**Crop-spraying drone: product brief**

**Who needs it and why**
Spraying contractors work fields too wet, steep or small for a tractor. They want a battery-powered drone that carries a large load, travels on a pickup and is turned round quickly at the field's edge.

**Goals**
- Carry 75 kg of spray liquid per load.
- Spray at least 35 l/min in total, with droplet size changed in flight.
- Show how much liquid is left.
- Fly mapped fields by itself, keep its height over the ground and detect obstacles.

**Flight**
- At least 4 minutes' hover with a full load, leaving a fifth of the charge.
- Thrust reserve: at least 1.3 times take-off weight.
- No take-off with any part of the airframe unlocked.

**Size and handling**
- Empty mass with battery: 85 kg at most.
- Width in flight: 4 m at most.
- Folds by hand, without tools, into a pickup bed space of 2.5 × 1.1 × 1.1 m.
- Stands on its own feet on level ground, however far it is folded.

**Must fit**
- Our field battery: 52 V, 45 Ah, 15.5 kg, body 236 × 168 × 326 mm, with a guide groove in each side and a downward-facing socket. One person changes it without tools.

**Environment**
- Pesticide, liquid fertiliser, dust, rain and sun; hosed down daily.

**Volume and cost**
- 2,000 a year.
- Factory cost aim: US$7,000 without battery.

**Our shop**
- We assemble drones and do light metalwork. We have no aluminium welding and no composites lay-up. Moulds and dies can be bought where the volume repays them.

**Design reasoning**

**What has to be lifted**

I budget 66 kg empty. Adding up the pieces gives about 72 kg, and cables and hoses bring it to about 75. With 75 kg of liquid I take off at 150 kg, so each of four rotors lifts 150 × 9.81 / 4 = 368 N.

Why four? Within 4 m of width, six rotors in a ring could be at most 1.46 m across and sweep 10.1 m². Four of 1.6 m sweep 8.0 m², which is enough for the motor I choose below. The larger area would cost two more arms, motors and controllers, and the cost aim speaks against that. Eight rotors in stacked pairs could survive a motor failure, but need twice the drives. Four it is, but a lost rotor then means a lost aircraft. The buyer must be asked whether that will do. In any case the flight controller must cut the other three rotors within 0.2 s, and keep a fall's length from roads, houses and anyone its sensors find. In that time three rotors at their limit of 650 N can add 3 × 650 / 75 × 0.2 = 5.2 m/s to the empty aircraft, sideways or upward. From 20 m, the greatest height I allow, it then falls for (5.2 + √(5.2² + 2 × 9.81 × 20)) / 9.81 = 2.6 s. At 10 m/s, the greatest speed, that is (10 + 5.2) × 2.6 = 40 m, and I set 50 m. Up to 5 m high and 7 m/s it is (7 + 5.2) × 1.7 = 21 m, and I set 25 m. Whether the cut comes in time is to be tested. These sums leave out the thrust of the cut rotors as they run down, for they have no brakes. Two blades of 0.31 kg, about 0.4 m out, make 0.1 kg·m². At 650 N they turn at 266 rad/s against 40 N·m, so the run-down is worth up to 0.1 × 266 / 40 = 0.67 s more at full thrust. Tumbling and the air will take much of that, but how much I don't know. Until then 50 m and 25 m are only the least distances.

The rotor axes stand 1,892 mm apart across and 1,700 along. They lean 4.5° about the arms, which brings the discs about 17 mm nearer fore and aft and leaves about 80 mm between tips. Overall width is about 3.5 m.

I expect hover at about 1,910 rpm and 22.5 N·m on average, and about 24.5 N·m at the rear, where the battery hangs. The direct-drive motor is rated at 27 N·m. At the brief's full 85 kg the rear would need 24.5 × 160 / 150 = 26.1 N·m, which leaves 3%. Both torques are estimates, so the motor's heating in hover must be worked out before I rely on either. A geared motor would be smaller but would put a gearbox in the dust. At 2,400 rpm each rotor needs 22.5 × (2,400 / 1,910)² = 35.5 N·m, inside the 40 N·m peak. The controller's current limit would allow about 650 N of thrust, and I size the structure for that: 650 N × 0.93 m is about 600 N·m at each arm's hinge.

**Arms that fold past each other**

A hinge with a level axis would let the arm hang down, but the arm is 968 mm long and the hinges stand only 614 and 703 mm above the ground. Folded upward, it would reach about 1.7 m, too high for the pickup. I stand the hinge upright. Lift then bends the pin but does not turn the joint, and the latch holds only the rotor's torque and the sideways pull of its lean: 40 + 650 × sin 4.5° × 0.93 = 87 N·m, or about 1 kN at 85 mm from the pin.

The front arms fold back and the rear arms forward, each through 129°. They would meet, so the front pair sits 89 mm higher, which leaves 29 mm between folded 60 mm tubes. The frame's side rails slope to suit.

The tubes are bought carbon, 60 × 56 mm. At the catch ring's peg holes the moment is 650 × 0.721 = 469 N·m on about 4,640 mm³: 101 MPa before the holes' own concentration. The same section in aluminium would weigh 0.89 kg against 0.53.

Each tube is bonded into a die-cast socket, which turns with its bronze bushes on a 12 mm steel pin. A long forged lever hooks over a pin, its cam draws the joint shut against a rubber buffer, and an orange catch holds the lever's tip. If the lever is left open, the buffer pushes the arm off a proximity switch and the flight controller sees it.

**A frame without welds**

Two cross beams and two side rails of 6061 box tube, 70 mm high with 2 mm walls, are bolted to four forged hinge roots. Eight thousand roots a year repay the dies; milling them from solid would turn most of the billet into chips. Spring sleeves around the M8 screws take the shear. The beam's sleeves lie 808 mm in from the rotor's axis and take 650 × 0.808 = 525 N·m, so each of four at 26.9 mm radius carries 5.0 kN with its share of the lift, or 227 MPa on 11 × 2 mm of tube wall. That is high but well below the bearing yield of 6061-T6, about 385 MPa. All four must share it, so their holes stay round.

The landing hoops are bent 32 mm tube. The rear legs rake back at 30° below a knee, because with both front arms folded the centre of mass moves to about 387 mm behind the middle. With the tank and its pumps lifted out, about 5 kg near the middle, it moves to 387 × 75 / 70 = 415 mm. The rear feet touch at 493 mm. At 23° they would touch at 438 and leave only 23 mm.

**Liquid**

The tank sits between the beams, so the trim changes little as it empties. It holds about 80 l to the brim. With the floor 65 mm higher it would lose 65 mm × 0.155 m² = 10 l, and 75 kg of water would not fit. It reaches down for this room, clear of the folded blades, and its pumps hang about 160 mm above the ground. It is rotationally moulded HDPE with a 3.5 mm wall. Blow moulding would be quicker per piece, but 2,000 a year don't repay its costlier tool. Two ledges rest on bars, and each bar on two load cells, which weigh what is left. With the pump hoses and plugs off, the tank lifts out for cleaning.

Fixed nozzles would tie droplet size to pressure. Toothed discs of 72 mm, spun at up to 20,000 rpm, tie it to speed, which can change in flight. Two hang under each rear arm. At 35 l/min each throws 0.146 kg/s, and to bring that to the rim's full speed takes 0.146 × 0.036² × 2,094 = 0.40 N·m. The disc motors are rated at 0.12, enough for about 6,000 rpm. Each of two pumps must give 17.5 l/min; at 3 bar that is 88 W of hydraulic power against 0.2 N·m × 942 rad/s = 188 W at the shaft. The impeller is driven magnetically through a closed plastic can, so the pump needs no shaft seal.

**410 amperes**

Loaded hover takes about 410 A. The battery drops between two acetal guides onto a floating blade plug rated at 500 A steady and 900 A for 30 s, and two spring plungers lock it. The plug's poles are bolted to copper bars in a sealed box behind the rear beam, and a pair of 16 mm² leads runs from there to each arm. Front leads go through the side rails.

At the hinge the lines pass a 38 mm port and lie in a hollow coil of three and a half turns inside the arm tube, which pays out as the arm folds. The speed controllers sit on the arms in finned die-cast cases, in the rotors' wash. The rotors have their own data bus, so a faulty accessory can't block their commands.

I buy the rotor motors' stators and magnets, bearings, blades, battery, radars, lidar, camera, valves and pump motors. Brackets are laser-cut and folded sheet, which needs no tool. Covers are moulded ASA for the sun.

**Putting it together**

Nut plates are pinned in the tubes first, since they can't be reached later. Then come roots, rails and legs. Each arm is built on the bench and pinned on, and the lines are pulled before covers hide them. Power box, cradle, front tray and sensors follow, then the tank with its pumps, then the propellers. A motor comes off as a unit: its four screws are reached through slots in its bell, once the propeller is off.

**Against the brief**

- Load: not shown yet. The rotors carry 75 kg by calculation, but the motors' heating in hover, the tubes' strength at their peg holes and the fatigue of sockets, roots and beams have still to be calculated. With the twentieth of headroom usual in sprayers, that much water needs 75 × 1.05 = 79 l, and the tank holds about 80, to be checked against the moulding's tolerances. Full of fertiliser at 1.3 kg/l it would hold 80 × 1.3 = 104 kg, so the flight controller must refuse to take off with more than 75 kg of liquid on the load cells.
- Spray rate and droplet size: open. Fine droplets at the full rate need stronger disc motors and a larger supply; the buyer must say which sizes are wanted. Pump flow is to be tested.
- Liquid left, mapped flight, height keeping and obstacle detection: load cells, positioning antennas, three radars, lidar and camera are fitted; to be tested.
- Hover: 45 Ah × 0.8 / 410 A = 5.3 minutes by calculation; to be tested.
- Thrust reserve: about 1.58 overall and 1.45 at the rear by calculation; to be tested.
- No take-off unlocked: missed in part. A switch at each hinge sees a loose arm, but nothing sees an open safety catch or a battery plunger left pulled out. Each of the four catches and two plungers needs a switch that bars take-off until it is home.
- Empty mass: met at an estimated 75 kg of 85, though over my budget.
- Width: met, about 3.5 m of 4.
- Folded size: met at about 2.25 × 0.9 × 0.93 m in 2.5 × 1.1 × 1.1, with hand levers and no tools. Length is the price of the crossing arms. The rear rotors' blades must point away from their arms, so they reach 695 + 746 = 1,441 mm ahead of the middle.
- Standing: met by calculation. With both front arms folded and the tank out, 493 − 415 = 78 mm is in hand. The centre of mass is about 650 mm up, so ground that falls 5° to the rear takes 650 × tan 5° = 57 mm of that. On a steeper slope one side must be folded at a time. The centre of mass is an estimate, still to be confirmed by weighing.
- Battery: the 236 mm body fits between cradle sides 244 mm apart, and one person changes it by hand with two plungers. I assumed its grooves, socket and plunger holes; the buyer's drawing must confirm them.
- Wash-down and chemicals: sealed cases and plastic wet parts; to be tested.
- Cost: not costed; the parts must be priced against US$7,000 before release. Four rotors, the rotomoulded tank, extruded motor mounts and untooled sheet parts serve it.
- Volume and shop: met. Nothing needs welding in aluminium, and all laminates are bought.

**What comes next**

The model that follows doesn't have the six switches for the catches and plungers yet. They hold up its release, for safety, and so do the distances from people, roads and houses. Besides the open points above, three things have to be worked out:

1. Where each switch sits, so that it sees its catch or plunger fully home.
2. How its lead reaches the flight controller, for the catches from an arm that folds.
3. How far the aircraft can be thrown while its cut rotors run down, measured first on one rotor, and the distances that follow.

design.py (build123d, millimetres) builds the pieces and their assembly, and ends with product, the parts list, where each made piece names the folder of its shop programs. Part 1 of 6:

FILE: design.py
"""J150 crop-spraying quadcopter. The nose points to -y."""

import math
from collections import defaultdict, namedtuple
from contextlib import contextmanager
from functools import cache
from itertools import pairwise

from build123d import *


BOTH = (1, -1)


def sin(degrees):
    return math.sin(math.radians(degrees))


def cos(degrees):
    return math.cos(math.radians(degrees))


def tan(degrees):
    return math.tan(math.radians(degrees))


def polar(r, degrees):
    return r * cos(degrees), r * sin(degrees)


def ring_of(r, count, first=0):
    return [polar(r, first + 360 * k / count) for k in range(count)]


def corners(u, v, at=(0, 0)):
    return [(at[0] + a * u, at[1] + b * v) for a in BOTH for b in BOTH]


# ======================================================================== sizes

# Arms. The hinge's own x runs out along the arm, its y toward the side that it folds to.
ARM_ANGLE = 39
ARM_LENGTH = 930  # hinge to rotor axis
ARM_Z = {-1: 703, 1: 614}  # front, rear
PIN_X, PIN_Y, PIN_OFF, PIN_D = 247, 235, 38, 12
FOLD = 90 + ARM_ANGLE
TUBE_D, TUBE_WALL, TUBE_FROM, TUBE_PAST = 60, 2, 62, 38
TUBE_SEAT = TUBE_D + 0.1
PLIES_FROM, PLIES_TO, PLIES_D = 255, 380, 62  # extra plies, which thicken to a step

# Frame: box tubes bolted to the flanges of four roots
BEAM_FACE, BEAM_W, BEAM_END = 291, 40, 176
RAIL_FACE, RAIL_W, RAIL_END = 224, 30, 228
BOX_H, BOX_WALL = 70, 2
BEAM_BOLTS_X, RAIL_BOLTS_Y, BOLT_SQUARE = 138, 196, 19
NUT_PLATE, NUT_PLATE_T = 54, 10
DOWEL_D, DOWEL_FREE_D, DOWEL_LENGTH, DOWEL_PROUD = 11, 11.2, 8, 3.5  # a slotted spring sleeve round each screw takes its shear, and pins the nut plate to the tube
DOWEL_ROOM = 0.1  # round a free sleeve in the root, so that all four of a tube's end go in at once
WEB, CHEEK, FORK_R = 7, 47, 4
OUTSIDE_DRAFT, INSIDE_DRAFT, FORGE_R, FORGE_STOCK, PARTING_STOCK = 3, 5, 6, 1.2, 4
FORK, TUBE_ROOM = 32.2, BOX_H / 2 + 1.5  # half the room between the forged cheeks, before the wall and behind it
ROOT_TIP, ROOT_TAIL, ROOT_ENDS = 76, -80, (100, 167)
CHEEK_WINDOW_D, CHEEK_WINDOW = 34, (21, -13)  # where the cheeks carry least
CABLE_PORT_D, CABLE_PORT_Y, STOP_D, STOP_RISE = 38, -12, 48, 0.8
LEG_PAD, LEG_BOLTS, STAY_SCREWS = (24, -66), (20, 26), [(140, 311), (158, 312)]  # in plan, for the cradle's lower ear

# Socket and latch
SOCKET_D, SOCKET_LENGTH, SOCKET_HALF, SOCKET_BLOCK, SOCKET_RIB = 66, 179, 36, 112, 3
LUG_D, LUG_ROOT, LUG_PAD, BUSH_D, BUSH_LENGTH, BUSH_FLANGE = 30, 26, 0.6, 15, 20, 3.15
LUG_SLOT_X, LUG_SLOTS, LUG_CORE = 9, [(-29, -21), (-14.5, 14.5), (21, 29)], (2.5, 6.8, 9, 23.5)  # they leave ribs behind the bushes
FORK_FACE = SOCKET_HALF + BUSH_FLANGE + 0.05  # milled inside the cheeks, for the socket and its bushes' flanges
PEG_X = 76
BUFFER, BUFFER_AT, BUFFER_SUNK = (10, 8), (-26, -27), 6.3  # squeezed by a ninth, it holds the latch pin against the hook and pushes an unlatched arm off its switch
LEVER_PIVOT, LATCH_PIN, LATCH_PIN_D, LEVER_SWING = (62, -50), (100, -47), 8, 28
LEVER_WEB, LEVER_HALF, LEVER_TIP, LEVER_BOSS = 7, 20, 149, FORK_FACE - 0.7
LEVER_STEP, LEVER_NECK, LEVER_TAB = (73, 96), (10, -7), (91, 102, 32)  # from the deep root down to a slim neck, by half height and back; the thumb tab's ends and height
PADDLE_FROM, PADDLE_TO, PADDLE_HALF, PADDLE_INSIDE, PADDLE_BACK = 143, 182, 11, -12, -18  # it covers the catch but for its button
TIP_BACK, TIP_FLAT, CATCH_ROOM = -3, 5.5, 1.6  # the tip is milled with the hook, and the catch drops behind it with this room
RING_X, RING_LENGTH, RING_D, RING_PAD, RING_PEG, RING_PEG_D = 196, 26, 68, 36, 13, 4
CATCH_PIVOT, CATCH_SWING, CATCH_HALF, CATCH_BUTTON, SPRING_X = (208, -41), 22, 8, (39, 50), 230
SPRING_D, SPRING_WIRE, SPRING_LENGTH, SPRING_FREE = 6, 0.6, 16, 19

# Motor. Its own origin lies where the rotor axis crosses the arm's; x runs out along the arm.
CANT = 4.5
MOUNT_FROM, MOUNT_TO, MOUNT_TOP, MOUNT_FOOT, MOUNT_HALF = -40, 36, 54, -46, 36
MOTOR_BOLT_R = 38
MOTOR_BOLTS = ring_of(MOTOR_BOLT_R, 4, 45)
PINCH_BOLTS, PINCH_Y, PINCH_FOOT, KEY_SCREW_X = (-28, 8), 39, -10, -25
STALK_BOLT = 9
BEARING_BORE, BEARING_D, BEARING_W, BEARING_Z = 25, 47, 12, (MOUNT_TOP, 90)  # 6005
BEARING_TOP = BEARING_Z[1] + BEARING_W
STATOR_D, STATOR_BORE, STATOR_Z, STATOR_H, SLOTS, POLES = 150, 104, 78, 32, 36, 42
BASE_FLOOR, BASE_BOSS_D, SKIRT_Z, SKIRT_D, SKIRT_VENTS = 60, 96, 66, 154, ring_of(66, 12, 15)
DRUM_D, DRUM_BORE, DRUM_Z, MAGNET_TOP, BELL_TOP = 165, 160, 74, 113, 127
BELL_SEAT, ROTOR_WASHER_T = 117, 6  # a hardened washer spans the shaft's end, and clamps bell and bearings on its flange
RIM_SLOTS, RIM_SLOT_R, RIM_SLOT_D, RIM_SLOT_Z, RIM_SLOT_W = 12, 99, 50, 116, 3
KEY_SLOT_W, KEY_SLOT_ARC = 12, (4, 45)  # the motor's screws and their key pass the bell here
BASE_PILOT_D, BASE_PILOT_Z = 54, MOUNT_TOP - 2.5
BASE_DRAIN_D, BASE_DRAINS = 6, [*ring_of(40.5, 4, 15), *ring_of(40.5, 4, 75)]  # two between each pair of ribs, beside the mount
PHASE_VENTS, PHASE_PLUG = SKIRT_VENTS[7:10], (37, 27)  # the plugs' height and length

# Propeller
PROP_D, PIVOT_R, PIVOT_D = 1600, 52.5, 16
HUB_T, HUB_BLOCK_D, HUB_END, HUB_BOLTS = 6, 58, 90, ring_of(23, 4, 45)
PIVOT_STUD, BELL_VENT_D, BELL_VENTS = 21, 24, ring_of(PIVOT_R, 4)  # two of the vents take the pivots' flanges
BLADE_ROOT_D, BLADE_ROOT_T, BLADE_WASHER_T = 44, 12, 1.5
HUB_GAP = BLADE_ROOT_T + 2 * BLADE_WASHER_T
BLADE_FOLD = 180 - math.degrees(math.asin((HUB_BLOCK_D + BLADE_ROOT_D) / 2 / PIVOT_R))
# radius, chord, leading edge ahead of the pivot, angle, thickness, thickness at the edges, rise
BLADE_ROWS = [(84, 44, 22, 0, 12, 12, 0), (97, 47, 23, 1.5, 12, 9, 0), (114, 61, 27, 8.5, 11.5, 4.5, 0.5), (140, 82, 32, 13.5, 11, 2, 1.5), (185, 98, 36, 14, 10.5, 1.2, 2), (240, 102, 37, 13.5, 10, 1.2, 2),
              (310, 101, 36, 13, 9.5, 1.2, 2), (400, 93, 33, 12.5, 8.5, 1.2, 2), (500, 82, 29, 11.5, 7.5, 1.2, 2), (600, 70, 25, 10.5, 6.5, 1.2, 2.5), (690, 58, 20, 9.5, 5.2, 1.2, 2.5), (760, 49, 15, 8.5, 4.2, 1.2, 3),
              (PROP_D / 2, 42, 9, 8, 3.4, 1.2, 3)]
ROTOR_ANGLE = {(1, -1): 0, (-1, -1): -33, (1, 1): -49, (-1, 1): -8}  # blades, from the cross axis

# Shroud: sections by radius and height, from above the rim to below the floor. A belt with a ledge stands out toward the arm, and a beak at the far end.
SHROUD_PLAIN = [(80, 75), (90, 39), (93, 29), (84, -13), (58, -62)]
SHROUD_LEDGE = [(81, 75), (86, 36), (93, 26), (84, -13), (58, -62)]
SHROUD_BELT = [(81, 75), (86, 36), (93, 26), (93, 3), (58, -62)]
SHROUD_BEAK = [(81, 75), (88, 35), (95, 26), (86, -16), (59, -62)]
SHROUD_SECTIONS = [(0, SHROUD_BEAK), (21, SHROUD_BEAK), (36, SHROUD_PLAIN), (64, SHROUD_PLAIN), (76, SHROUD_LEDGE), (87, SHROUD_BELT), (180, SHROUD_BELT)]  # by their angle from the far end
SHROUD_FACETS = [[(-63, 52, 60), (-47, 80, 27), (-64, 60, 10)], [(-47, 80, 3), (-43, 50, -46), (-64, 60, 10)]]  # they turn the wall in toward the arm
SHROUD_RIM, SHROUD_FLOOR, SHROUD_EYE = 68, -53, 20
SHROUD_EDGE = [(-64, SHROUD_RIM), (-64, 13), (-54, 7), (-47, -16), (-51, -38), (-46, -48), (-46, -70)]  # cut back round the arm and the phase leads
SHROUD_LIP = [(40, 70), (48.5, 70), (60, 8), (40, 8)], (-66, -58)  # blunts the edge where a facet runs out
SHROUD_SLOT = [(-70, -1), (-70, 26), (14, 26), (26, 13), (26.5, -1)]  # for the atomiser's stalk
SHROUD_NOTCH = [(52, -1), (53, 9), (80, 10), (80, -1)], -45
SHROUD_WALL, SHROUD_DRAIN, SHROUD_SCREWS = 2.2, (-13, -45), [(-1, 42, MOUNT_HALF), (5, -41, 30)]  # x, z, seat

# Speed controller, on the side away from the fold (-y)
ESC_FROM, ESC_TO, ESC_HALF = -262, -86, 44
ESC_RIM, ESC_FLOOR, ESC_WALL, ESC_FIN_TIP, ESC_FINS, ESC_FIN_PITCH, ESC_GROOVE_Z = -40, -67.5, 2.5, -85, 19, 9, 15
ESC_MID = (ESC_FROM + ESC_TO) / 2
ESC_SCREWS, ESC_BOARD_SCREWS = corners(82.5, 25, (ESC_MID, 0)), corners(68, 26, (ESC_MID, 0))
ESC_BOARD, ESC_BOARD_Y, PHASE_PITCH, PHASE_X = (152, 66), -62, 14, ESC_TO - 24
ESC_LAND_X, THERMAL_PAD = ESC_MID + 20, (72, 40, 2.5)  # under the transistors and shunts
PRESSURE_PAD, PRESSURE_PAD_X = (60, 38, ESC_RIM - ESC_BOARD_Y - 1.3), ESC_MID + 14.5  # 26 thick when free, it presses the transistors, and so the board, on the thermal pad with 250 N
PORT_LEADS, PORT_CAN, ESC_CAN_X = (-6, 6), 8, -208  # plus and minus along the arm, the CAN lead beside them, and its socket
PHASE_LIMIT = 250  # amperes; the motor gives 0.16 N m for each
SADDLE_T, SADDLE_RIBS, SLEEVE_SCREWS = 2.5, [-188 + 15 * k for k in range(5)], [(x, z) for x in (-219, -110) for z in (38, -38)]
SLEEVE_FROM, SLEEVE_TO, SLEEVE_D, SLEEVE_COLLAR = -252, -64, 66, (69, 9)
SPLIT, SLEEVE_EAR, SLEEVE_DRAW, EAR_LIMITER = 0.6, 5, 0.2, (9, 1)  # the screws stretch the sleeve by its draw, and then clamp steel limiters on the saddle
GUARD_X, GUARD_W, GUARD_OUT, GUARD_SCREW_Y = -201, 40, -93, -52
INNER_NOZZLE, NOZZLE_PAD, TUBE_PORT_X, TUBE_PORT_D = (-245, -27), ESC_HALF + 0.3, -224, 26
SPIGOT_BORE, SPIGOT_END, SEAL_DEPTH = 22, -24.5, 7  # the saddle's spigot keys it in the tube's port, and keeps the leads off the port's edge
HOSE_EXITS, HOSE_EXIT_D, HOSE_EXIT_ANGLE = {"inner": -197, "outer": -76}, 22, 25

# Landing gear: each leg leans out along its arm
LEG_D, LEG_WALL, LEG_LEAN, LEG_TOP, LEG_BEND_R = 32, 1.5, 12, 556, 72  # the least radius that the tube bears
ARCH_Z, ARCH_SLOPE = 130, 35
KNEE_Z, REAR_SPLAY = 476, 30  # the rear legs rake back, so that the feet stay behind the centre of mass however the arms are folded
LEG_SOCKET_END, LEG_SOCKET_D, LEG_FLANGE, LEG_BOLT_Z = 504, 38, 7, 520
BAR_D, BAR_WALL, BAR_Z, BAR_SHORT = 24, 1.5, {-1: 355, 1: 294}, 19
CLAMP_SCREWS, CLAMP_LENGTH, CLAMP_REACH, CLAMP_GAP, CLAMP_SEAT = [(-29, 22), (-22, -24), (-46, 0)], 66, 68, 0.3, (5, 5, 15.5)
DRUM_RADAR_X, DRUM_RADAR_DROP, HANGER_T, HANGER_BOLT_X, RADAR_EAR_X = (-66, 64), 76, 3.5, 6, -52

# Clips for the folded arms
CLIP_X, CLIP_TIP, CLIP_HALF, CLIP_RIB, CLIP_SCREWS = PIN_X + PIN_OFF, 303, 12, 3, corners(22, 16)
PAD, PAD_FROM, PAD_SUNK = (10, 20, 3), 5, 2  # rubber pads just past the tube's middle

# Front cover: points of the right halves of its convex blocks. The prow stands forward beside the nose, the neck behind it, and a wing reaches out to each hinge.
COVER_FRONT, PROW_FRONT, COVER_REAR, COVER_FOOT = -490, -510, -280, 540
COVER_MAIN = [(212, COVER_FRONT, 696), (212, COVER_FRONT, COVER_FOOT), (224, -481, 696), (224, -481, COVER_FOOT), (212, -466, 714), (214, COVER_REAR, 719), (228, COVER_REAR, 700), (228, COVER_REAR, COVER_FOOT)]
COVER_PROW = [(123, PROW_FRONT, 681), (123, PROW_FRONT, COVER_FOOT), (151, -482, 702), (151, -482, COVER_FOOT), (151, -470, 702), (151, -470, COVER_FOOT)]
COVER_NECK = [(76, COVER_FRONT, 712), (90, COVER_FRONT, 690), (77, -450, 713), (91, -450, 690)]
COVER_WING = [(212, COVER_FRONT, 696), (212, COVER_FRONT, 634), (224, -481, 696), (224, -481, 634), (240, -464, 696), (240, -464, 637), (252, -445, 696), (252, -445, 642), (212, -466, 714), (250, -436, 703),
              (220, -445, 566), (256, COVER_REAR, 706), (256, COVER_REAR, 638), (222, COVER_REAR, 560), (214, COVER_REAR, 719)]
COVER_BACK = [(94, -295), (99, -314), (140, -347), (192, -387), (220, -394), (266, -450)]
COVER_WALL, NOTCH_HALF, NOTCH_Y = 2.5, 105, -482.5
COVER_HEM = [(60, 600), (94, 668), (NOTCH_HALF - 2, 668), (NOTCH_HALF - 2, 586), (123, 586), (143, 579), (189, 557), (300, 557)]  # seen from the front; the nose hides what is left of the notch's wall
ANTENNA, ANTENNA_SCREW = (178, -430), 16

# Nose: a hood, by its right half from the front and in plan, whose brow and cheeks overhang a sunk face with the radar's window and two vents
NOSE_BACK, NOSE_SIDE, NOSE_DRAFT, NOSE_WALL, NOSE_BLEND = -484, 102.5, 0.7, 2.6, 14
HOOD_FRONT = [(86, 520), (94, 606), (NOSE_SIDE, 642), (NOSE_SIDE, 696), (65, 753)]
HOOD_PLAN = [(0, -672, 75), (120, -579), (120, NOSE_BACK + 30)]
HOOD_STEP, STEP_Y, STEP_DRAFT = [(75, 500), (82, 628), (95, 648), (96, 696), (72, 725, 20)], -656, 15  # drawn ahead of the brow
NOSE_FACE = [(41, -628, 2), (42.5, -622), (57, -621, 14), (65, -608), (98, -594), (98, -560)]  # in plan: the window's frame, a round cheek, the vent's flat
NOSE_HEM, NOSE_HEM_Y, NOSE_HEM_SLOPE = [(68, 568), (118, 640)], -620, 17
NOSE_SIDE_HEM = [(-588, 560), (-587, 620), (-540, 644), (-480, 664), (-480, 560)]  # from the side: the walls end square
WINDOW_HALF, WINDOW_TOP, VENT_X, VENT_Z, VENT_HALF, VENT_RISE = 35, 710, 67, 674, 4.5, (25, 17)
CHEEK_SCREW, CHEEK_SEAT, SIDE_SCREW = (84, 602), -602, (-570, 655)  # x and z; y; y and z
LIDAR_Y, COLLAR_D, COLLAR_Z, LIDAR_Z, LIDAR_D, LIDAR_TOP, LIDAR_SCREWS, COLLAR_SCREW_Z = -545, 112, 748, 802, 92, 922, ring_of(43, 4, 45), 32
LAMP_X, LAMP_FRONT, LAMP_SCREWS_Y, LAMP_LEAD_X, LEAD_Y = 54, -562, (-548, -518), 39, -533
VIDEO_LEAD = -8, -518

# Sheet parts and electronics
SHEET, SHEET_R, TRAY_Z = 2, 2, 582
TRAY_FRONT = NOTCH_Y + COVER_WALL
POSTS, BRACKET_Y, BRACKET_FOOT = corners(50, 42, (0, 652)), -584, 575
RADAR_SCREWS, CAMERA_SCREWS = corners(22, 50, (0, 645)), [(x, -530) for x in (-16, 16)]
AVIONICS_Y, AVIONICS, AVIONICS_SCREWS, AVIONICS_NOTCH, FLIGHT_BOARD, FLIGHT_SCREWS = -400, (140, 96, 46), corners(64.5, 42.5), (52, 22), (112, 76), corners(51, 22)
FLIGHT_Z, MOUNTS_Z, BOBBIN_H, RADIO_ANTENNA_Z = 14, 38, 8, 630
INERTIAL_BOARD, INERTIAL_SCREWS, BALLAST, INSULATOR_T = (46, 36), corners(18, 13), (60, 42, 6), 0.8  # 130 g on four gel mounts of 1 N/mm: 28 Hz, against 60 Hz from the blades
MODULE_X, MODULE, MODULE_SCREWS = 122, (70, 110, 34), corners(27, 46)
BRACE_X, BRACE_PORT, STRAP_T = 74, (ANTENNA[1], 660), 4
STRAP_SCREWS, FLOW_SCREWS, FLOW_Z = [(0, 610), (0, 640)], [(0, 455), (0, 478)], (441, 491)
PORT_X, PORT_Y = 23, -312
BOARD_T = 1.6
CORD, GROOVE = 2, (2.6, 1.5)  # the lids' O-rings, squeezed by a quarter

# Battery and power box
BATTERY, BATTERY_Y, BATTERY_Z, BATTERY_LIFT = (236, 168, 326), 461, 414, 300
CRADLE_X, CRADLE_T, CRADLE_FOOT, CRADLE_BACK = 122, 4, 398, 556
STAY_HOLE_D = 7  # ISO 273 coarse for M6, since two bends lie between the cradle's lower ear and its upper one
TRAY_SCREWS_Y, GUIDE_SCREWS_Z, PLUNGER = (392, 530), (470, 555, 640), (515, 630)
REAR_RADAR_SCREWS = corners(72, 28, (0, 520))
BOX_HALF, BOX_BACK, BOX_FLOOR, BOX_RIM, BOX_T = 97, 371, 568, 655, 2.5
BOX_Y = (BEAM_FACE + BOX_BACK) / 2
LID_SCREWS = [*((x, BEAM_FACE + 4.4) for x in (-77, 0, 77)), *((x, BOX_BACK - 4.4) for x in (-76, 76))]
BOX_FLANGE, LID_T = (3, 4), 3
BOX_TRACK, PLUG_TRACK = (-BOX_HALF - 0.2, BOX_HALF + 0.2, BEAM_FACE - 0.2, BOX_BACK + 0.2, 6), (-65.5, 65.5, -24.5, 34.5, 5)
BUSES, BUS, BUS_SCREW_X, BARRIER_T = [(328, 598), (353, 613)], (160, 20, 6), 73, 1  # y and z of plus and minus
SEAL_POLES, SEAL_BESIDE = (-5.5, 5.5), 8  # the leads in a port: plus and minus one over the other, a thin one beside them
PILLAR_X, PILLAR_PIN_D, PILLARS = 41, 4.4, [z - 578 for _, z in BUSES]
POWER_BOARD, POWER_SCREWS, POWER_Z = (132, 60), corners(61, 25), BUSES[0][1] - PILLARS[0] - BOARD_T
POWER_ROW, POWER_PLUGS, SPRAY_CAN_PLUG = 306, {"trunk": 15, "radar": 27, "switch": 50}, (5, 319)
PLUG_SCREWS, PLUG_H, BOX_DRAFT, BOX_SLOT_Y = corners(58, 18), 22, 0.7, 308
POLE, POLE_SCREW_X, POLE_SEAT, DATA_LEAD = (15, 8), 8, 34.5, (-41, 355)  # the plug's two copper poles stand on the bars
PLUG_FLOAT, PLUG_GAP, CARRIER_X, CARRIER, PILOTS = 1.5, 2, 41, (18, -17, 27), [(-11, 22), (11, 22)]  # each pole's blades float in the plug, and find the battery by two pilot pins
DATA_PLUG = (DATA_LEAD[0], POWER_ROW + 8)
FLOOR_PORTS, FLOOR_PORT_Y, FLOOR_PORT_D = {"rear radar": -46, "spray": 7, "terrain radar": 46}, 298.5, 6

# Tank: half width, filler and drain
LOAD_CELL_X, LOAD_CELL_IN, LOAD_CELL_H, BEARER = 128, 6, 14, (290, 26, 6)  # on each beam two load cells carry a bar, and the tank's ledge lies on all of it
BEARER_Y, LEDGE = BEAM_FACE - BEAM_W / 2 - LOAD_CELL_IN, {end: z + BOX_H / 2 + LOAD_CELL_H + BEARER[2] for end, z in ARM_Z.items()}
TANK_HALF, TANK_WALL, TANK_R, TANK_BLEND, TANK_PARTING = 175, 3.5, 38, 8, -125
TANK_SIDE = [(-240, 824, 78), (TANK_PARTING, 828, 1000), (238, 815, 42), (238, 328, 42), (-139.5, 270, 46), (-240, 360, 150)]  # y, z, corner radius
TANK_WAIST, WAIST_R, WAIST_TOP = [(200, -183), (132, -217), (0, -217)], 16, 600  # in plan: the front steps back for the hoses, but for two pillars
PILLAR_SECTIONS = [(-250, 86, 128, 530), (-190, 32, 150, 560)]  # y, inner and outer x, top
HEAD_HALF, HEAD_END, HEAD_R, HEAD_TOP = 156, 288, 13, {-1: (790, 800), 1: (783, 794)}  # each ledge is the underside of a head; its top at the end and in the belly
FILLER_X, FILLER_D, FILLER_SEAT, FILLER_TOP, CAP_D, CAP_H = 92, 108, 834, 856, 120, 23
SIDE_BEADS_Z, FLOOR_BEADS_X, BACK_BEADS_X, BEAD_R, BEAD_DEPTH, BEAD_FROM = (470, 550, 630), (-80, 0, 80), (-45, 45), 18, 14, -95  # deep beads stiffen the walls
DRAIN_D, DRAIN_SEAT, DRAIN_NECK, DRAIN_CAP_D, DRAIN_WELL_D = 36, 231, 22, 44, 80  # the well is the tank's lowest place
PUMP_PAD_D, PUMP_PAD_Z = 46, 263  # each pump's filter bowl is welded under a pad

# Spray controller: it hangs under the rear beam, and stays when the tank is lifted out
SPRAY_BOARD, SPRAY_SCREWS, SPRAY_Y, SPRAY_Z, SPRAY_MOUNTS = (140, 68), corners(65, 29), 256, 505, corners(40, 14)
SPRAY_BRACKET_T, SPRAY_NUTS_X, SPRAY_NUTS_OUT = 3, (-98, 98), 8

# Pumps: the axis starts on the flange, and points forward and down
PUMP_X, PUMP_Y, PUMP_Z, PUMP_TILT, PUMP_TURN = 92, -138, 220, 14, {-1: 35, 1: 125}
PUMP_SCREWS, VOLUTE_Z, VOLUTE_D, OUTLET_Y, OUTLET_Z, OUTLET_END = ring_of(38, 4), (12, 40), 64, 20, 27, 64
OUTLET_D, OUTLET_GROOVE = 17, (14, 17)  # from the outlet's end, for the coupling's collet
BOWL_D, BOWL_LENGTH, BOWL_WALL, RISER_D, RISER_BORE, RISER_Z = 50, 50, 2.5, 30, 22, -23  # behind the flange: the filter's bowl, fed from the tank by a riser and shut by a cap
CAN_D, CAN_END, PUMP_D, PUMP_END, PUMP_PIN_D, PUMP_PIN_FOOT = 35, 82, 66, 104, 5, 3

# Atomisers: z runs up from the stalk's top
NOZZLE_SPACER_T, STALK_D, STALK_LENGTH, STALK_FLANGE_D, STALK_ROOF, STALK_PLATE_T = 12, 47, 108, 76, 3, 3
ATOMISER_SCREWS, FEED_SCREWS = ring_of(28.5, 4), ring_of(26, 3, 60)
HOUSING_D, HOUSING_RIB_D, HOUSING_PLAIN, HOUSING_LENGTH, HOUSING_RIBS, HOUSING_NOTCHES = 69, 75, 41, 111, 30, 12
FEED_H, DISC_D, DISC_DROP, DISC_TEETH = 13, 72, 19.5, 36
VALVE_X, VALVE_HALF, VALVE_SCREWS_Z, STALK_LEADS_Z = 43, 15, (-62, -94), (-34, -78)

# Fasteners: head diameter and height by thread; nuts across flats, height of the hexagon, height in all
CAP_HEAD = {3: (5.5, 3, 2.5), 4: (7, 4, 3), 5: (8.5, 5, 4), 6: (10, 6, 5), 8: (13, 8, 6), 10: (16, 10, 8)}
PAN_HEAD = {2.9: (5.5, 2.4), 3.5: (6.6, 2.9), 4.2: (8, 3.5)}
LOCKNUT = {4: (7, 3.2, 5), 5: (8, 4.7, 6.2), 10: (16, 8.4, 11.4)}
CLINCH_NUT = {4: (7.9, 2), 5: (8.7, 2), 6: (11, 4)}
PLUNGER_THREAD, PLUNGER_STROKE = 7, 7
SWITCH_GAP, SWITCH_PITCH = 0.4, 0.5  # the barrel of an M5 x 0.5 proximity switch
LUG_REACH, LUG_PALM, LUG_BARREL_D, BLIND_D, BREATHER_D = 28, 2.5, 9, 11, 10
POST_LENGTH = NOTCH_Y - BRACKET_Y

# Lanes of the cables and hoses through the hinge: the hinge's y, and height above the arm's axis
POWER_D, PHASE_WIRE_D, LEAD_D, SIGNAL_D, HOSE_D, PUMP_HOSE_D = 8, 7, 4, 3, 12, 18
LANES = {"plus": (-20.5, -5), "minus": (-20.5, 4), "can": (-16, 11), "inner hose": (-9.5, -11.5), "outer hose": (-9.5, 1), "inner lead": (-7, 10), "outer lead": (-8, 15)}
HOSE_X, RAIL_LANES_X = 187, (200.2, 208.4)
# Slack for the fold: the lines lie side by side against the tube's wall in one hollow coil, which narrows as it pays out. Each starts at its own angle
COIL_STARTS = {"plus": 205, "minus": 165, "can": 135, "inner hose": 255, "outer hose": 315, "inner lead": 75, "outer lead": 105}
COIL_D, COIL_FROM, COIL_LEAD_IN, COIL_PITCH, COIL_TURNS = TUBE_D - 2 * TUBE_WALL - 1, 96, 66, 128, 3.5
COIL_TO = COIL_FROM + 2 * COIL_LEAD_IN + (COIL_TURNS - 0.5) * COIL_PITCH


# ======================================================================== features

SUB, KEEP = Mode.SUBTRACT, Mode.INTERSECT
X, Y, Z = Vector(1, 0, 0), Vector(0, 1, 0), Vector(0, 0, 1)
PITCH = {2.5: 0.45, 3: 0.5, 4: 0.7, 5: 0.8, 6: 1, 8: 1.25, 10: 1.5, 12: 1.75}
CLEAR = {2.5: 2.9, 3: 3.4, 4: 4.5, 5: 5.5, 6: 6.6, 8: 9, 10: 11}
Bore = namedtuple("Bore", "at way d depth tap thread ream fine", defaults=(0, 0, 0, 0))


def mirrored(half):
    """A closed outline from its half on the +u side."""
    return [*half, *((-p[0], *p[1:]) for p in reversed(half) if p[0])]


def outline(points, r=0):
    """A sketch through (u, v) or (u, v, corner radius)."""
    area = sum(a[0] * b[1] - a[1] * b[0] for a, b in zip(points, [*points[1:], points[0]]))
    points = list(points) if area > 0 else list(points)[::-1]
    with BuildSketch() as s:
        Polygon(*[p[:2] for p in points], align=None)
        for p in points:
            if radius := p[2] if len(p) > 2 else r:
                fillet(s.vertices().sort_by_distance((*p[:2], 0))[0], radius)
    return s.sketch


def inset(points, wall):
    """An open line of (u, v), moved to its right by a wall."""
    rights = [(Vector(*b) - Vector(*a)).normalized().cross(Z) for a, b in pairwise(points)]
    moved = [Vector(*p) + (a + b) * wall / (1 + a.dot(b)) for p, a, b in zip(points, [rights[0], *rights], [*rights, rights[-1]])]
    return [(p.X, p.Y) for p in moved]


def box(u0, u1, v0, v1, r=0):
    return outline([(u0, v0), (u1, v0), (u1, v1), (u0, v1)], r)


def offset_by(sketch, amount):
    """Grown all round, or with a negative amount shrunk; sharp corners stay sharp."""
    with BuildSketch() as s:
        add(sketch)
        if amount:
            offset(amount=amount, kind=Kind.INTERSECTION)
    return s.sketch


def hexagon(flats):
    return outline(ring_of(flats / 2 / cos(30), 6))


def discs(d, *places):
    with BuildSketch() as s:
        with Locations(*(places or [(0, 0)])):
            Circle(d / 2)
    return s.sketch


def prism(axis, sketch, start, end, draft=0, mode=Mode.ADD, at=Location()):
    """Extrudes a sketch, or several, along x (drawn in y, z), y (x, z) or z (x, y). It narrows from start to end by the draft."""
    plane, way = {"x": (Plane.YZ, 1), "y": (Plane.XZ, -1), "z": (Plane.XY, 1)}[axis]
    faces = [face for one in (sketch if isinstance(sketch, list) else [sketch]) for face in one.faces()]
    solids = [Solid.extrude_taper(face, Z * abs(end - start), draft) if draft else Solid.extrude(face, Z * abs(end - start)) for face in faces]
    if (end - start) * way < 0:
        solids = [solid.mirror(Plane.XY) for solid in solids]
    add([place * plane.offset(start * way).location * solid for place in (at if isinstance(at, list) else [at]) for solid in solids], mode=mode)


def spokes(count, first=0):
    return [Rot(0, 0, first + 360 * k / count) for k in range(count)]


def turned(section, mode=Mode.ADD, at=Location()):
    """Revolves a section (r, z) about z."""
    add(at * Solid.revolve((Plane.XZ * outline(section)).face(), 360, Axis.Z), mode=mode)


def facing(point, way, across=None):
    """The place at a point whose z runs along way."""
    return Plane(origin=point, z_dir=way, x_dir=across).location


def cone(point, way, d, length, draft=0, mode=Mode.ADD):
    """A boss or cored hole from a point, d across there."""
    turned([(0, 0), (d / 2, 0), (d / 2 - length * tan(draft), length), (0, length)], mode, facing(point, way))


def hole(at, way, d, depth):
    return Bore(Vector(at), Vector(way), d, depth)


def tapped(at, way, size, thread, fine=0):
    """fine: the pitch, where it isn't the coarse one."""
    pitch = fine or PITCH[size]
    return Bore(Vector(at), Vector(way), round(size - pitch, 2), thread + 2 * pitch, size, thread, fine=fine)


def reamed(at, way, d, depth):
    return Bore(Vector(at), Vector(way), round(d, 1) - (0.2 if d < 13 else 0.25), depth, ream=d)


def drill(bores):
    """Cuts drilled, tapped and reamed holes; each ends in the drill's point."""
    tools = []
    for b in bores:
        r = (b.ream or b.d) / 2
        mouth = [(b.tap / 2, 0), (b.tap / 2, b.thread), (r, b.thread)] if b.tap else [(r, 0)]
        section = outline([(0, 0), *mouth, (r, b.depth), (0, b.depth + r / tan(59))])
        tools.append(facing(b.at, b.way) * Solid.revolve((Plane.XZ * section).face(), 360, Axis.Z))
    add(tools, mode=SUB)


def faceted(points, wall=0):
    """The convex body through the points, or the room that a wall leaves in it."""
    with BuildPart() as p:
        ConvexPolyhedron(points)
        for face in p.faces() if wall else ():
            split(bisect_by=Plane(face).offset(-wall), keep=Keep.BOTTOM)
    return p.part


def creases(part):
    """The edges at which its faces meet at an angle."""
    normals = defaultdict(list)
    for face in part.faces():
        for edge in face.edges():
            normals[edge] += [face.normal_at(edge @ 0.5)] if edge.length > 0.001 else []
    return [edge for edge, pair in normals.items() if len(pair) == 2 and pair[0].get_angle(pair[1]) > 3]


def groove_along(u0, u1, v0, v1, r):
    """For an O-ring, about its rounded track."""
    w = GROOVE[0] / 2
    return box(u0 - w, u1 + w, v0 - w, v1 + w, r + w) - box(u0 + w, u1 - w, v0 + w, v1 - w, r - w)


def other_hand(part, plane=Plane.XZ):
    with BuildPart() as p:
        add(part.mirror(plane))
    return p.part


# ======================================================================== arm hinge

AXIS_X, AXIS_Y = PIN_X - PIN_OFF * sin(ARM_ANGLE), PIN_Y + PIN_OFF * cos(ARM_ANGLE)


def plan(x, y):
    """A point of the frame's plan, x out and y away from the middle, in the hinge's own x and y."""
    u, v = x - AXIS_X, y - AXIS_Y
    return u * cos(ARM_ANGLE) + v * sin(ARM_ANGLE), u * sin(ARM_ANGLE) - v * cos(ARM_ANGLE)


def from_hinge(s, n):
    """The other way round."""
    return AXIS_X + s * cos(ARM_ANGLE) + n * sin(ARM_ANGLE), AXIS_Y + s * sin(ARM_ANGLE) - n * cos(ARM_ANGLE)


def root_wall(out):
    """The root's wall, so far out from the tubes: along the beam, across the corner, along the rail."""
    s = out - WEB - (STOP_RISE if out else 0)
    on_beam = (s * sin(ARM_ANGLE) - (BEAM_FACE + out - AXIS_Y)) / cos(ARM_ANGLE)
    on_rail = (RAIL_FACE + out - AXIS_X - s * cos(ARM_ANGLE)) / sin(ARM_ANGLE)
    return [plan(ROOT_ENDS[0], BEAM_FACE + out), (s, on_beam), (s, on_rail), plan(RAIL_FACE + out, ROOT_ENDS[1])]


def root_back():
    """The rear edge of the cheeks, which bridges the corner between beam and rail."""
    inner = root_wall(0)
    return [inner[3], plan(RAIL_FACE, RAIL_END + 6), plan(RAIL_FACE - RAIL_W, RAIL_END + 6), plan(BEAM_END - 16, BEAM_FACE), inner[0]]


def wedge(half, draft):
    """Between two drafted faces, seen along the hinge's y; half: at the stop."""
    return outline([(s, side * (half + s * tan(draft))) for s, side in ((ROOT_TAIL - 10, 1), (ROOT_TIP + 10, 1), (ROOT_TIP + 10, -1), (ROOT_TAIL - 10, -1))])


def wall_faces(stock=0):
    """The places of the wall's three outer faces, whose z points out of them; the two that take screws have stock on them."""
    wall, places = [Vector(*q) for q in root_wall(WEB)], []
    for a, b, extra in zip(wall, wall[1:], (stock, 0, stock)):
        way = (b - a).normalized().cross(Z)
        places.append(facing((a + b) / 2 + way * extra, way, Z))
    return places


@cache
def root_pocket(inner):
    """The forged room between the cheeks, behind the wall or before it."""
    if inner:
        wall = root_wall(0)
        a, b = (Vector(*wall[end]) * 1.4 - Vector(*wall[corner]) * 0.4 for end, corner in ((0, 1), (3, 2)))
        with BuildPart() as p:
            prism("z", outline([(a.X, a.Y), *wall[1:3], (b.X, b.Y), (a.X, b.Y)]), -60, 60)
            prism("y", wedge(TUBE_ROOM - (WEB + STOP_RISE) * tan(INSIDE_DRAFT), -INSIDE_DRAFT), -130, 130, mode=KEEP)
            fillet([e for e in p.edges() if e.center().X > ROOT_TAIL - 5 and a.Y + 10 < e.center().Y < b.Y - 1], FORK_R)
        return p.part
    with BuildPart() as p:
        for place in wall_faces(FORGE_STOCK):
            with BuildPart():
                prism("y", wedge(FORK, INSIDE_DRAFT), -130, 130)
                room = split(bisect_by=Plane(place))
                fillet([e for e in room.edges() if abs(Plane(place).to_local_coords(e.center()).Z) < 0.01 and abs(e.center().Z) > 1], FORGE_R)
    return p.part


CHEEK_HEEL = plan(ROOT_ENDS[0], BEAM_FACE + WEB + 5)


def cheek_outline():
    return outline([CHEEK_HEEL, (56, -100, 12), (ROOT_TIP + 3, -46, 14), (12, 56, 18), plan(RAIL_FACE + WEB + FORGE_STOCK, ROOT_ENDS[1]), *root_back()])


@cache
def root_forging():
    with BuildPart() as p:
        prism("z", cheek_outline(), -60, 60)
        for way in BOTH:  # the dies part on the cheeks at the stop, and the draft runs both ways from there
            prism("y", wedge(CHEEK + PARTING_STOCK, way * OUTSIDE_DRAFT), -130, 130, mode=KEEP)
        add([root_pocket(True), root_pocket(False)], mode=SUB)
        stop_boss(STOP_RISE + FORGE_STOCK)
    return p.part


def stop_boss(rise):
    """The open arm butts on it."""
    cone((-STOP_RISE, CABLE_PORT_Y, 0), X, STOP_D + 3, rise, 60)


BEAM_WAY = Vector(sin(ARM_ANGLE), -cos(ARM_ANGLE), 0)
RAIL_WAY = Vector(cos(ARM_ANGLE), sin(ARM_ANGLE), 0)
ROOT_BOLTS = [*(hole((*plan(x, BEAM_FACE + WEB), z), -BEAM_WAY, CLEAR[8], WEB + 1) for x, z in corners(BOLT_SQUARE, BOLT_SQUARE, (BEAM_BOLTS_X, 0))),
              *(hole((*plan(RAIL_FACE + WEB, y), z), -RAIL_WAY, CLEAR[8], WEB + 1) for y, z in corners(BOLT_SQUARE, BOLT_SQUARE, (RAIL_BOLTS_Y, 0)))]
ROOT_DOWELS = [hole(b.at + b.way * WEB, -b.way, round(DOWEL_FREE_D + DOWEL_ROOM, 2), DOWEL_PROUD + 0.5) for b in ROOT_BOLTS]
ROOT_PINS = [reamed((0, PIN_OFF, CHEEK), -Z, PIN_D, 2 * CHEEK + 2), reamed((*LEVER_PIVOT, CHEEK), -Z, LATCH_PIN_D - 0.02, 2 * CHEEK + 2)]
ROOT_LEG_HOLES = [tapped((x, y, side * CHEEK), -Z * side, 6, 17) for side in BOTH for x, y in corners(*LEG_BOLTS, LEG_PAD)]
ROOT_STAY_HOLES = [tapped((*plan(*q), side * CHEEK), -Z * side, 6, 10) for side in BOTH for q in STAY_SCREWS]
ROOT_SWITCH = [tapped((-STOP_RISE, CABLE_PORT_Y - 12, 28), -X, 5, WEB + 2, SWITCH_PITCH)]


@cache
def make_hinge_root():
    with BuildPart() as p:
        add(root_forging())
        Box(400, 400, 2 * CHEEK, mode=KEEP)
        for place in wall_faces():  # the fork is milled out down to each face of the wall
            prism("y", outline([(-FORK_FACE, 0, FORK_R), (FORK_FACE, 0, FORK_R), (FORK_FACE, 120), (-FORK_FACE, 120)]), -200, 200, mode=SUB, at=place)
        stop_boss(STOP_RISE)
        cone((1, CABLE_PORT_Y, 0), -X, CABLE_PORT_D, WEB + 9, mode=SUB)
        prism("z", discs(CHEEK_WINDOW_D, CHEEK_WINDOW), -CHEEK, CHEEK, mode=SUB)
        drill(ROOT_BOLTS + ROOT_DOWELS + ROOT_PINS + ROOT_LEG_HOLES + ROOT_STAY_HOLES + ROOT_SWITCH)
    return p.part


def socket_pockets(side):
    """Windows between the ribs: a star on the folding side, rows beside the latch."""
    top, gap = SOCKET_HALF - 3.5, SOCKET_RIB / 2
    if side < 0:
        rows = ((BUFFER_SUNK + 2, 42, 1.6), (45, 85, 1.6), (88, SOCKET_BLOCK - 3, LEVER_WEB + 7.4))
        return [box(88, SOCKET_BLOCK - 3, -LEVER_WEB - 0.4, LEVER_WEB + 0.4, 2), *(box(x0, x1, up * z0, up * top, 2) for up in BOTH for x0, x1, z0 in rows)]
    middle, half = 83, 25
    star = [[(gap, 2 * gap + 3), (gap, top), (half - 2 * gap, top)], [(2 * gap + 1, gap), (half, gap), (half, top - 2 * gap - 1)]]
    return [box(LUG_ROOT + 2, middle - half - SOCKET_RIB, -top, top, 3), *(outline([(middle + a * u, b * v) for u, v in t], 1.6) for t in star for a in BOTH for b in BOTH)]


def lug_outline():
    """The eye, and the flank that leads its pull into the block."""
    flank = 40
    x, y = polar(LUG_D / 2, 90 - flank)
    return outline([(0, 20), (LUG_ROOT + 6, 20), (LUG_ROOT + 6, SOCKET_HALF), (x + (PIN_OFF + y - SOCKET_HALF) / tan(flank), SOCKET_HALF, 12), (x, PIN_OFF + y), (0, PIN_OFF)]) + discs(LUG_D, (0, PIN_OFF))

@cache
def socket_casting():
    with BuildPart() as p:
        prism("z", outline([(0, -SOCKET_HALF), (SOCKET_BLOCK - 1, -SOCKET_HALF), (SOCKET_BLOCK, 0), (SOCKET_BLOCK - 1, SOCKET_HALF), (0, SOCKET_HALF)]), -SOCKET_HALF, SOCKET_HALF)
        prism("z", lug_outline(), -SOCKET_HALF, SOCKET_HALF)
        for side in BOTH:
            prism("y", socket_pockets(side), side * (SOCKET_HALF + 2), side * 8, 2, SUB)
            prism("z", box(*LUG_CORE, 1.5), side * SOCKET_HALF, side * 22, 1.5, SUB)
        prism("y", [box(LUG_SLOT_X, LUG_ROOT + 8, *span, 2) for span in LUG_SLOTS], PIN_OFF + LUG_D / 2, 15, 1.1, SUB)
        cone((0, 0, 0), X, SOCKET_D, SOCKET_LENGTH)
        for up in BOTH:  # ears for the latch pin
            prism("y", box(LATCH_PIN[0] - 10, LATCH_PIN[0] + 10, up * (LEVER_WEB + 0.6), up * (LEVER_WEB + 7.2), 1), -SOCKET_HALF + 2, LATCH_PIN[1] - 9, 1.5)
            cone((0, PIN_OFF, up * SOCKET_HALF), Z * up, LUG_D - 4, LUG_PAD, 10)
            cone((0, PIN_OFF, up * (SOCKET_HALF + LUG_PAD)), -Z * up, BUSH_D - 0.6, SOCKET_HALF + LUG_PAD, 1, SUB)
        mouth = [(0, -LUG_D / 2), (37, -LUG_D / 2), (29.1, -8, 10)]  # flared, where the cables wrap the lug of a folded arm
        turned([*mouth, (28.2, TUBE_FROM + 0.4), (28.6, TUBE_FROM + 0.4), (29.7, SOCKET_LENGTH), (0, SOCKET_LENGTH)], SUB, facing((0, 0, 0), X, Z))
        cone((0, *BUFFER_AT), X, BUFFER[0] + 2, BUFFER_SUNK, 2, SUB)
    return p.part


SOCKET_HOLES = [reamed((*LATCH_PIN, LEVER_WEB + 8), -Z, LATCH_PIN_D - 0.02, 2 * LEVER_WEB + 18), *(tapped((PEG_X, 0, up * SOCKET_HALF), -Z * up, 6, 9) for up in BOTH)]


@cache
def make_arm_socket():
    with BuildPart() as p:
        add(socket_casting())
        cone((SOCKET_LENGTH, 0, 0), -X, TUBE_SEAT, SOCKET_LENGTH - TUBE_FROM - 1, mode=SUB)
        for up in BOTH:
            cone((0, PIN_OFF, up * SOCKET_HALF), Z * up, LUG_D, LUG_PAD, mode=SUB)
        cone((0, PIN_OFF, SOCKET_HALF), -Z, BUSH_D, 2 * SOCKET_HALF, mode=SUB)
        drill(SOCKET_HOLES)
    return p.part


BUSH_SECTION = [(PIN_D / 2, -BUSH_LENGTH), (BUSH_D / 2 - 0.4, -BUSH_LENGTH), (BUSH_D / 2 + 0.01, -BUSH_LENGTH + 1), (BUSH_D / 2 + 0.01, 0), (11, 0), (11, BUSH_FLANGE), (PIN_D / 2, BUSH_FLANGE)]
PIN_R, PIN_SHANK, PIN_THREAD = PIN_D / 2 - 0.02, 2 * CHEEK - 0.5, 17
PIN_FLATS, PIN_HEAD, PIN_NECK = 18, 5, 2.4


def pin_section(shank, thread, head):
    """By the radii of shank, thread and head."""
    tip = -PIN_SHANK - PIN_THREAD
    return [(0, tip), (4, tip), (thread, tip + thread - 4), (thread, -PIN_SHANK - PIN_NECK), (4.5, -PIN_SHANK - PIN_NECK), (4.5, -PIN_SHANK - 0.8), (shank, -PIN_SHANK), (shank, 0), (head, 0), (head, PIN_HEAD), (0, PIN_HEAD)]


@cache
def make_hinge_bush():
    with BuildPart() as p:
        turned(BUSH_SECTION)
    return p.part


@cache
def make_hinge_pin():
    with BuildPart() as p:
        turned(pin_section(PIN_R, 5, PIN_FLATS / 2 - 1))
        prism("z", hexagon(PIN_FLATS), 0, PIN_HEAD)
    return p.part


HOOK = Vector(*LATCH_PIN) - Vector(*LEVER_PIVOT)
HOOK_ANGLE, HOOK_W = math.degrees(math.atan2(HOOK.Y, HOOK.X)), LATCH_PIN_D + 0.1
HOOK_R = HOOK.length - (HOOK_W - LATCH_PIN_D) / 2  # the pin lies against the outer flank
FLARE_W, FLARE_LENGTH, FLARE_FROM, FLARE_SLOPE = 6, 14, HOOK_ANGLE + 3, 12  # a cam: it draws the arm home against the buffer
FLARE_START, FLARE_ANGLE = Vector(*polar(HOOK_R + (HOOK_W - FLARE_W) / 2, FLARE_FROM)), FLARE_FROM + 90 - FLARE_SLOPE
LEVER_BORE = [reamed((0, 0, LEVER_BOSS), -Z, LATCH_PIN_D + 0.03, 2 * LEVER_BOSS + 2)]
TIP_CUT = [(LEVER_TIP - TIP_FLAT, PADDLE_INSIDE, 3), (LEVER_TIP - TIP_FLAT, TIP_BACK, 3), (LEVER_TIP, TIP_BACK), (LEVER_TIP, 8), (PADDLE_TO + 4, 8), (PADDLE_TO + 4, PADDLE_INSIDE)]


@cache
def lever_forging():
    tail = (-LEVER_PIVOT[1] - SOCKET_HALF - 5) / sin(LEVER_SWING)  # its round end meets the socket at full swing
    (top, foot), (neck, y), rise, end = LEVER_STEP, LEVER_NECK, PADDLE_FROM - 8, LEVER_TIP + 1.6
    back = [(2, -13), (top, -21), (foot, y), (rise, y), (PADDLE_FROM, PADDLE_BACK), (PADDLE_TO, PADDLE_BACK), (PADDLE_TO, PADDLE_INSIDE + 1.6), (end, PADDLE_INSIDE + 1.6), (end, 2), (rise, 2), (foot - 3, 0), (top - 2, -13.5), (2, -6)]
    web = [(-tail, -4), (0, -8), (top - 2, -16), (foot - 2, -3), (124, 0), (98, 10), (14, 12), (0, 7), (-tail, 4)]
    height = [(-40, LEVER_BOSS), (12, LEVER_BOSS), (12, LEVER_HALF), (top, LEVER_HALF), (foot, neck), (rise, neck), (PADDLE_FROM, PADDLE_HALF), (PADDLE_TO + 1, PADDLE_HALF), (PADDLE_TO + 1, 0), (-40, 0)]
    with BuildPart() as p:
        prism("z", outline(back), 0, LEVER_HALF, 3)
        prism("y", outline(height), -30, 30, mode=KEEP)
        prism("z", outline(web), 0, LEVER_WEB, 3)
        fillet([e for e in p.edges(Select.NEW) if abs(e.center().Z - LEVER_WEB) < 0.01 and 20 < e.center().X < top - 10], 2)
        cone((-tail, 0, 0), Z, 10, LEVER_WEB, 3)
        turned([(0, 0), (11.5, 0), (10, LEVER_HALF + 1), (8.8, LEVER_BOSS), (0, LEVER_BOSS)])
        mirror(about=Plane.XY)
        prism("z", box(*LEVER_TAB[:2], y, 0.5, 2), 0, LEVER_TAB[2], 3)
    return p.part


@cache
def make_latch_lever():
    with BuildPart() as p:
        add(lever_forging())
        with BuildSketch():
            SlotArc(Edge.make_circle(HOOK_R, start_angle=HOOK_ANGLE, end_angle=HOOK_ANGLE + LEVER_SWING), HOOK_W)
            with Locations(FLARE_START + Vector(*polar(FLARE_LENGTH / 2, FLARE_ANGLE))):
                SlotCenterToCenter(FLARE_LENGTH, FLARE_W, rotation=FLARE_ANGLE)
        extrude(amount=LEVER_WEB + 1, both=True, mode=SUB)
        prism("z", outline(TIP_CUT), -LEVER_HALF, LEVER_HALF, mode=SUB)
        drill(LEVER_BORE)
    return p.part


RING_HOLES = [hole((CATCH_PIVOT[0] - RING_X, CATCH_PIVOT[1], 14), -Z, 3, 29), hole((SPRING_X - RING_X, -RING_PAD, 0), Y, SPRING_D + 0.5, 2), *(hole((RING_PEG, 0, up * RING_D / 2), -Z * up, RING_PEG_D, 6) for up in BOTH)]


@cache
def ring_moulding():
    with BuildPart() as p:
        cone((0, 0, 0), X, RING_D, RING_LENGTH, 0.6)
        prism("x", box(-RING_PAD - 0.3, -25, -5.8, 5.8), 0, 50, 0.6)
        for up in BOTH:  # ears for the catch
            prism("x", box(CATCH_PIVOT[1] - 5, -28, up * (CATCH_HALF + 0.3), up * 12.6), 0, 19, 0.6)
        cone((0, 0, 0), X, TUBE_D + 1.1, 51, 0.55, SUB)
    return p.part


@cache
def make_catch_ring():
    with BuildPart() as p:
        add(ring_moulding())
        drill(RING_HOLES)
    return p.part


@cache
def make_safety_catch():
    tail = (-CATCH_PIVOT[1] - RING_PAD + 0.1 + 9 * cos(CATCH_SWING)) / sin(CATCH_SWING)  # meets the ring's pad at full swing
    hook, throat = LEVER_PIVOT[1] + TIP_BACK - CATCH_ROOM - CATCH_PIVOT[1], LEVER_PIVOT[0] + LEVER_TIP + 0.1 - CATCH_PIVOT[0]
    (near, far), back = CATCH_BUTTON, -12.5
    button = [(far, -9 - (far - tail) * tan(CATCH_SWING + 2)), (far, -19), (far - 1, -20), (near, -20), (near - 3, back)]
    shape = [(0, 2), (5, 0), (7.2, -9), (tail, -9), *button, (8.4, back), (4.4, hook - 5.6), (-0.5, hook - 1.1), (-0.5, hook), (throat, hook), (throat, -4), (0, -3)]
    with BuildPart() as p:
        prism("z", outline(shape), 0, CATCH_HALF, 0.6)
        cone((0, 0, 0), Z, 8, CATCH_HALF, 0.6)
        prism("z", outline([(near + 1.4, -18), (far + 1, -18), (near - 1.2, -11.5)], 1), CATCH_HALF, 1.5, 1, SUB)  # the button is cored
        mirror(about=Plane.XY)
        cone((SPRING_X - CATCH_PIVOT[0], -10, 0), Y, SPRING_D - 2 * SPRING_WIRE - 0.6, 3.5, 3)  # peg for the spring
        Cylinder(1.6, 2 * CATCH_HALF, mode=SUB)
    return p.part


@cache
def make_catch_spring():
    with BuildPart() as p:
        turned([(SPRING_D / 2 - SPRING_WIRE, 0), (SPRING_D / 2, 0), (SPRING_D / 2, SPRING_LENGTH), (SPRING_D / 2 - SPRING_WIRE, SPRING_LENGTH)])
    return p.part


# ======================================================================== motor and propeller


@cache
def mount_profile():
    half = [(7, MOUNT_FOOT, 1), (7, -31), (17, -27), (24, -38), (24, MOUNT_FOOT + 0.5, 1), (30, MOUNT_FOOT + 0.5, 1), (30, -36.5, 1), (26.5, -35), (20.5, -24), (22, 5), (30, 5), (30, 37, 1), (MOUNT_HALF, 37, 1), (MOUNT_HALF, MOUNT_TOP, 1)]
    with BuildSketch() as s:
        add(outline(mirrored(half)))
        add([discs(TUBE_D + 7), box(25, PINCH_Y + 5.5, PINCH_FOOT, 10, 1), box(-38, -25, -6, 6, 1)])
        add(discs(TUBE_SEAT), mode=SUB)
        add(outline(mirrored([(0, 33.5), (13, 31), (26, 21.5, 1), (26, 41, 1), (21, 41, 1), (21, 48, 2)])), mode=SUB)
    return s.sketch


MOUNT_HOLES = [*(tapped((x, y, MOUNT_TOP), -Z, 6, 13) for x, y in MOTOR_BOLTS),
               *(hole((x, PINCH_Y, PINCH_FOOT), Z, CLEAR[5], -PINCH_FOOT - 0.8) for x in PINCH_BOLTS), *(tapped((x, PINCH_Y, 1), Z, 5, 12) for x in PINCH_BOLTS),
               *(tapped((x, side * y, z), -Y * side, 4, 8) for x, z, y in SHROUD_SCREWS for side in BOTH),
               *(tapped((side * STALK_BOLT, 0, MOUNT_FOOT), Z, 5, 11) for side in BOTH), tapped((KEY_SCREW_X, -38, 0), Y, 5, 10)]
MOUNT_WELL, MOUNT_RECESS, SLIT = (38, 7), (BASE_PILOT_D + 0.06, 3), 2


@cache
def make_motor_mount():
    with BuildPart() as p:
        prism("x", mount_profile(), MOUNT_FROM, MOUNT_TO)
        prism("x", box(20, 60, -SLIT / 2, SLIT / 2), MOUNT_FROM, MOUNT_TO, mode=SUB)  # slit of the clamp
        cone((0, 0, MOUNT_TOP), -Z, *MOUNT_RECESS, mode=SUB)  # for the base's pilot
        cone((0, 0, MOUNT_TOP), -Z, *MOUNT_WELL, mode=SUB)  # for the shaft's flange
        drill(MOUNT_HOLES)
    return p.part


@cache
def base_casting():
    seat, top = STATOR_BORE / 2, STATOR_Z + STATOR_H
    with BuildPart() as p:
        turned([(23.1, BASE_PILOT_Z - 0.5), (BASE_PILOT_D / 2 + 0.4, BASE_PILOT_Z - 0.5), (BASE_PILOT_D / 2 + 0.5, MOUNT_TOP - 0.5),
                (BASE_BOSS_D / 2 + 0.3, MOUNT_TOP - 0.5), (BASE_BOSS_D / 2 + 0.8, SKIRT_Z - 2), (BASE_BOSS_D / 2 + 3, SKIRT_Z), (SKIRT_D / 2 + 0.5, SKIRT_Z), (SKIRT_D / 2 + 0.3, SKIRT_Z + 3.5),
                (seat + 2.5, SKIRT_Z + 3.5), (seat + 2, STATOR_Z + 0.4), (seat + 0.9, STATOR_Z + 0.4), (seat + 0.3, top), (seat - 3, top), (seat - 4.2, SKIRT_Z + 4), (44.5, SKIRT_Z), (44, BASE_FLOOR),
                (29.5, BASE_FLOOR), (27.5, BEARING_TOP + 3), (20.7, BEARING_TOP + 3), (20.5, BEARING_TOP - 0.4), (22.1, BEARING_TOP - 0.4)])
        prism("z", box(26, seat - 4, -2.4, 2.4), BASE_FLOOR - 1, SKIRT_Z + 6, 1.5, at=spokes(4))  # ribs
        prism("z", box(26, seat - 1.5, -2, 2), SKIRT_Z + 3, BEARING_TOP - 8, 1.5, at=spokes(4))
        prism("z", discs(15, *SKIRT_VENTS), SKIRT_Z + 3.5, SKIRT_Z, 4, SUB)
        prism("z", discs(BASE_DRAIN_D + 0.4, *BASE_DRAINS), MOUNT_TOP - 0.5, BASE_FLOOR, 2, SUB)
    return p.part


BASE_BORE = [(BEARING_D / 2 + 0.5, BASE_PILOT_Z), (BEARING_D / 2, BASE_PILOT_Z + 0.5), (BEARING_D / 2, BEARING_TOP), (21, BEARING_TOP), (21, BEARING_TOP + 4)]
BASE_SEAT = [(STATOR_BORE / 2 - 0.8, STATOR_Z + STATOR_H), (STATOR_BORE / 2 - 0.02, STATOR_Z + STATOR_H - 1), (STATOR_BORE / 2 - 0.02, STATOR_Z), (STATOR_BORE / 2 + 4, STATOR_Z)]
BASE_BOSS = [(BASE_PILOT_D / 2 - 0.5, BASE_PILOT_Z), (BASE_PILOT_D / 2, BASE_PILOT_Z + 0.5), (BASE_PILOT_D / 2, MOUNT_TOP),
             (BASE_BOSS_D / 2 - 0.5, MOUNT_TOP), (BASE_BOSS_D / 2, MOUNT_TOP + 0.5), (BASE_BOSS_D / 2, SKIRT_Z - 3), (BASE_BOSS_D / 2 + 2, SKIRT_Z - 3)]
BASE_HOLES = [hole((x, y, MOUNT_TOP), Z, CLEAR[6], BASE_FLOOR - MOUNT_TOP + 1) for x, y in MOTOR_BOLTS]


@cache
def make_motor_base():
    with BuildPart() as p:
        add(base_casting())
        cone((0, 0, 0), Z, SKIRT_D, 200, mode=KEEP)
        turned([(0, BASE_PILOT_Z), *BASE_BORE, (0, BEARING_TOP + 4)], SUB)
        turned([*BASE_SEAT, (BASE_SEAT[-1][0], BASE_SEAT[0][1])], SUB)
        turned([(0, BASE_PILOT_Z), *BASE_BOSS, (BASE_BOSS[-1][0], BASE_PILOT_Z - 2), (0, BASE_PILOT_Z - 2)], SUB)
        drill(BASE_HOLES)
    return p.part


BELL_OUTSIDE = [(DRUM_D / 2 - 6, BELL_TOP), (DRUM_D / 2, BELL_TOP - 6), (DRUM_D / 2, DRUM_Z)]
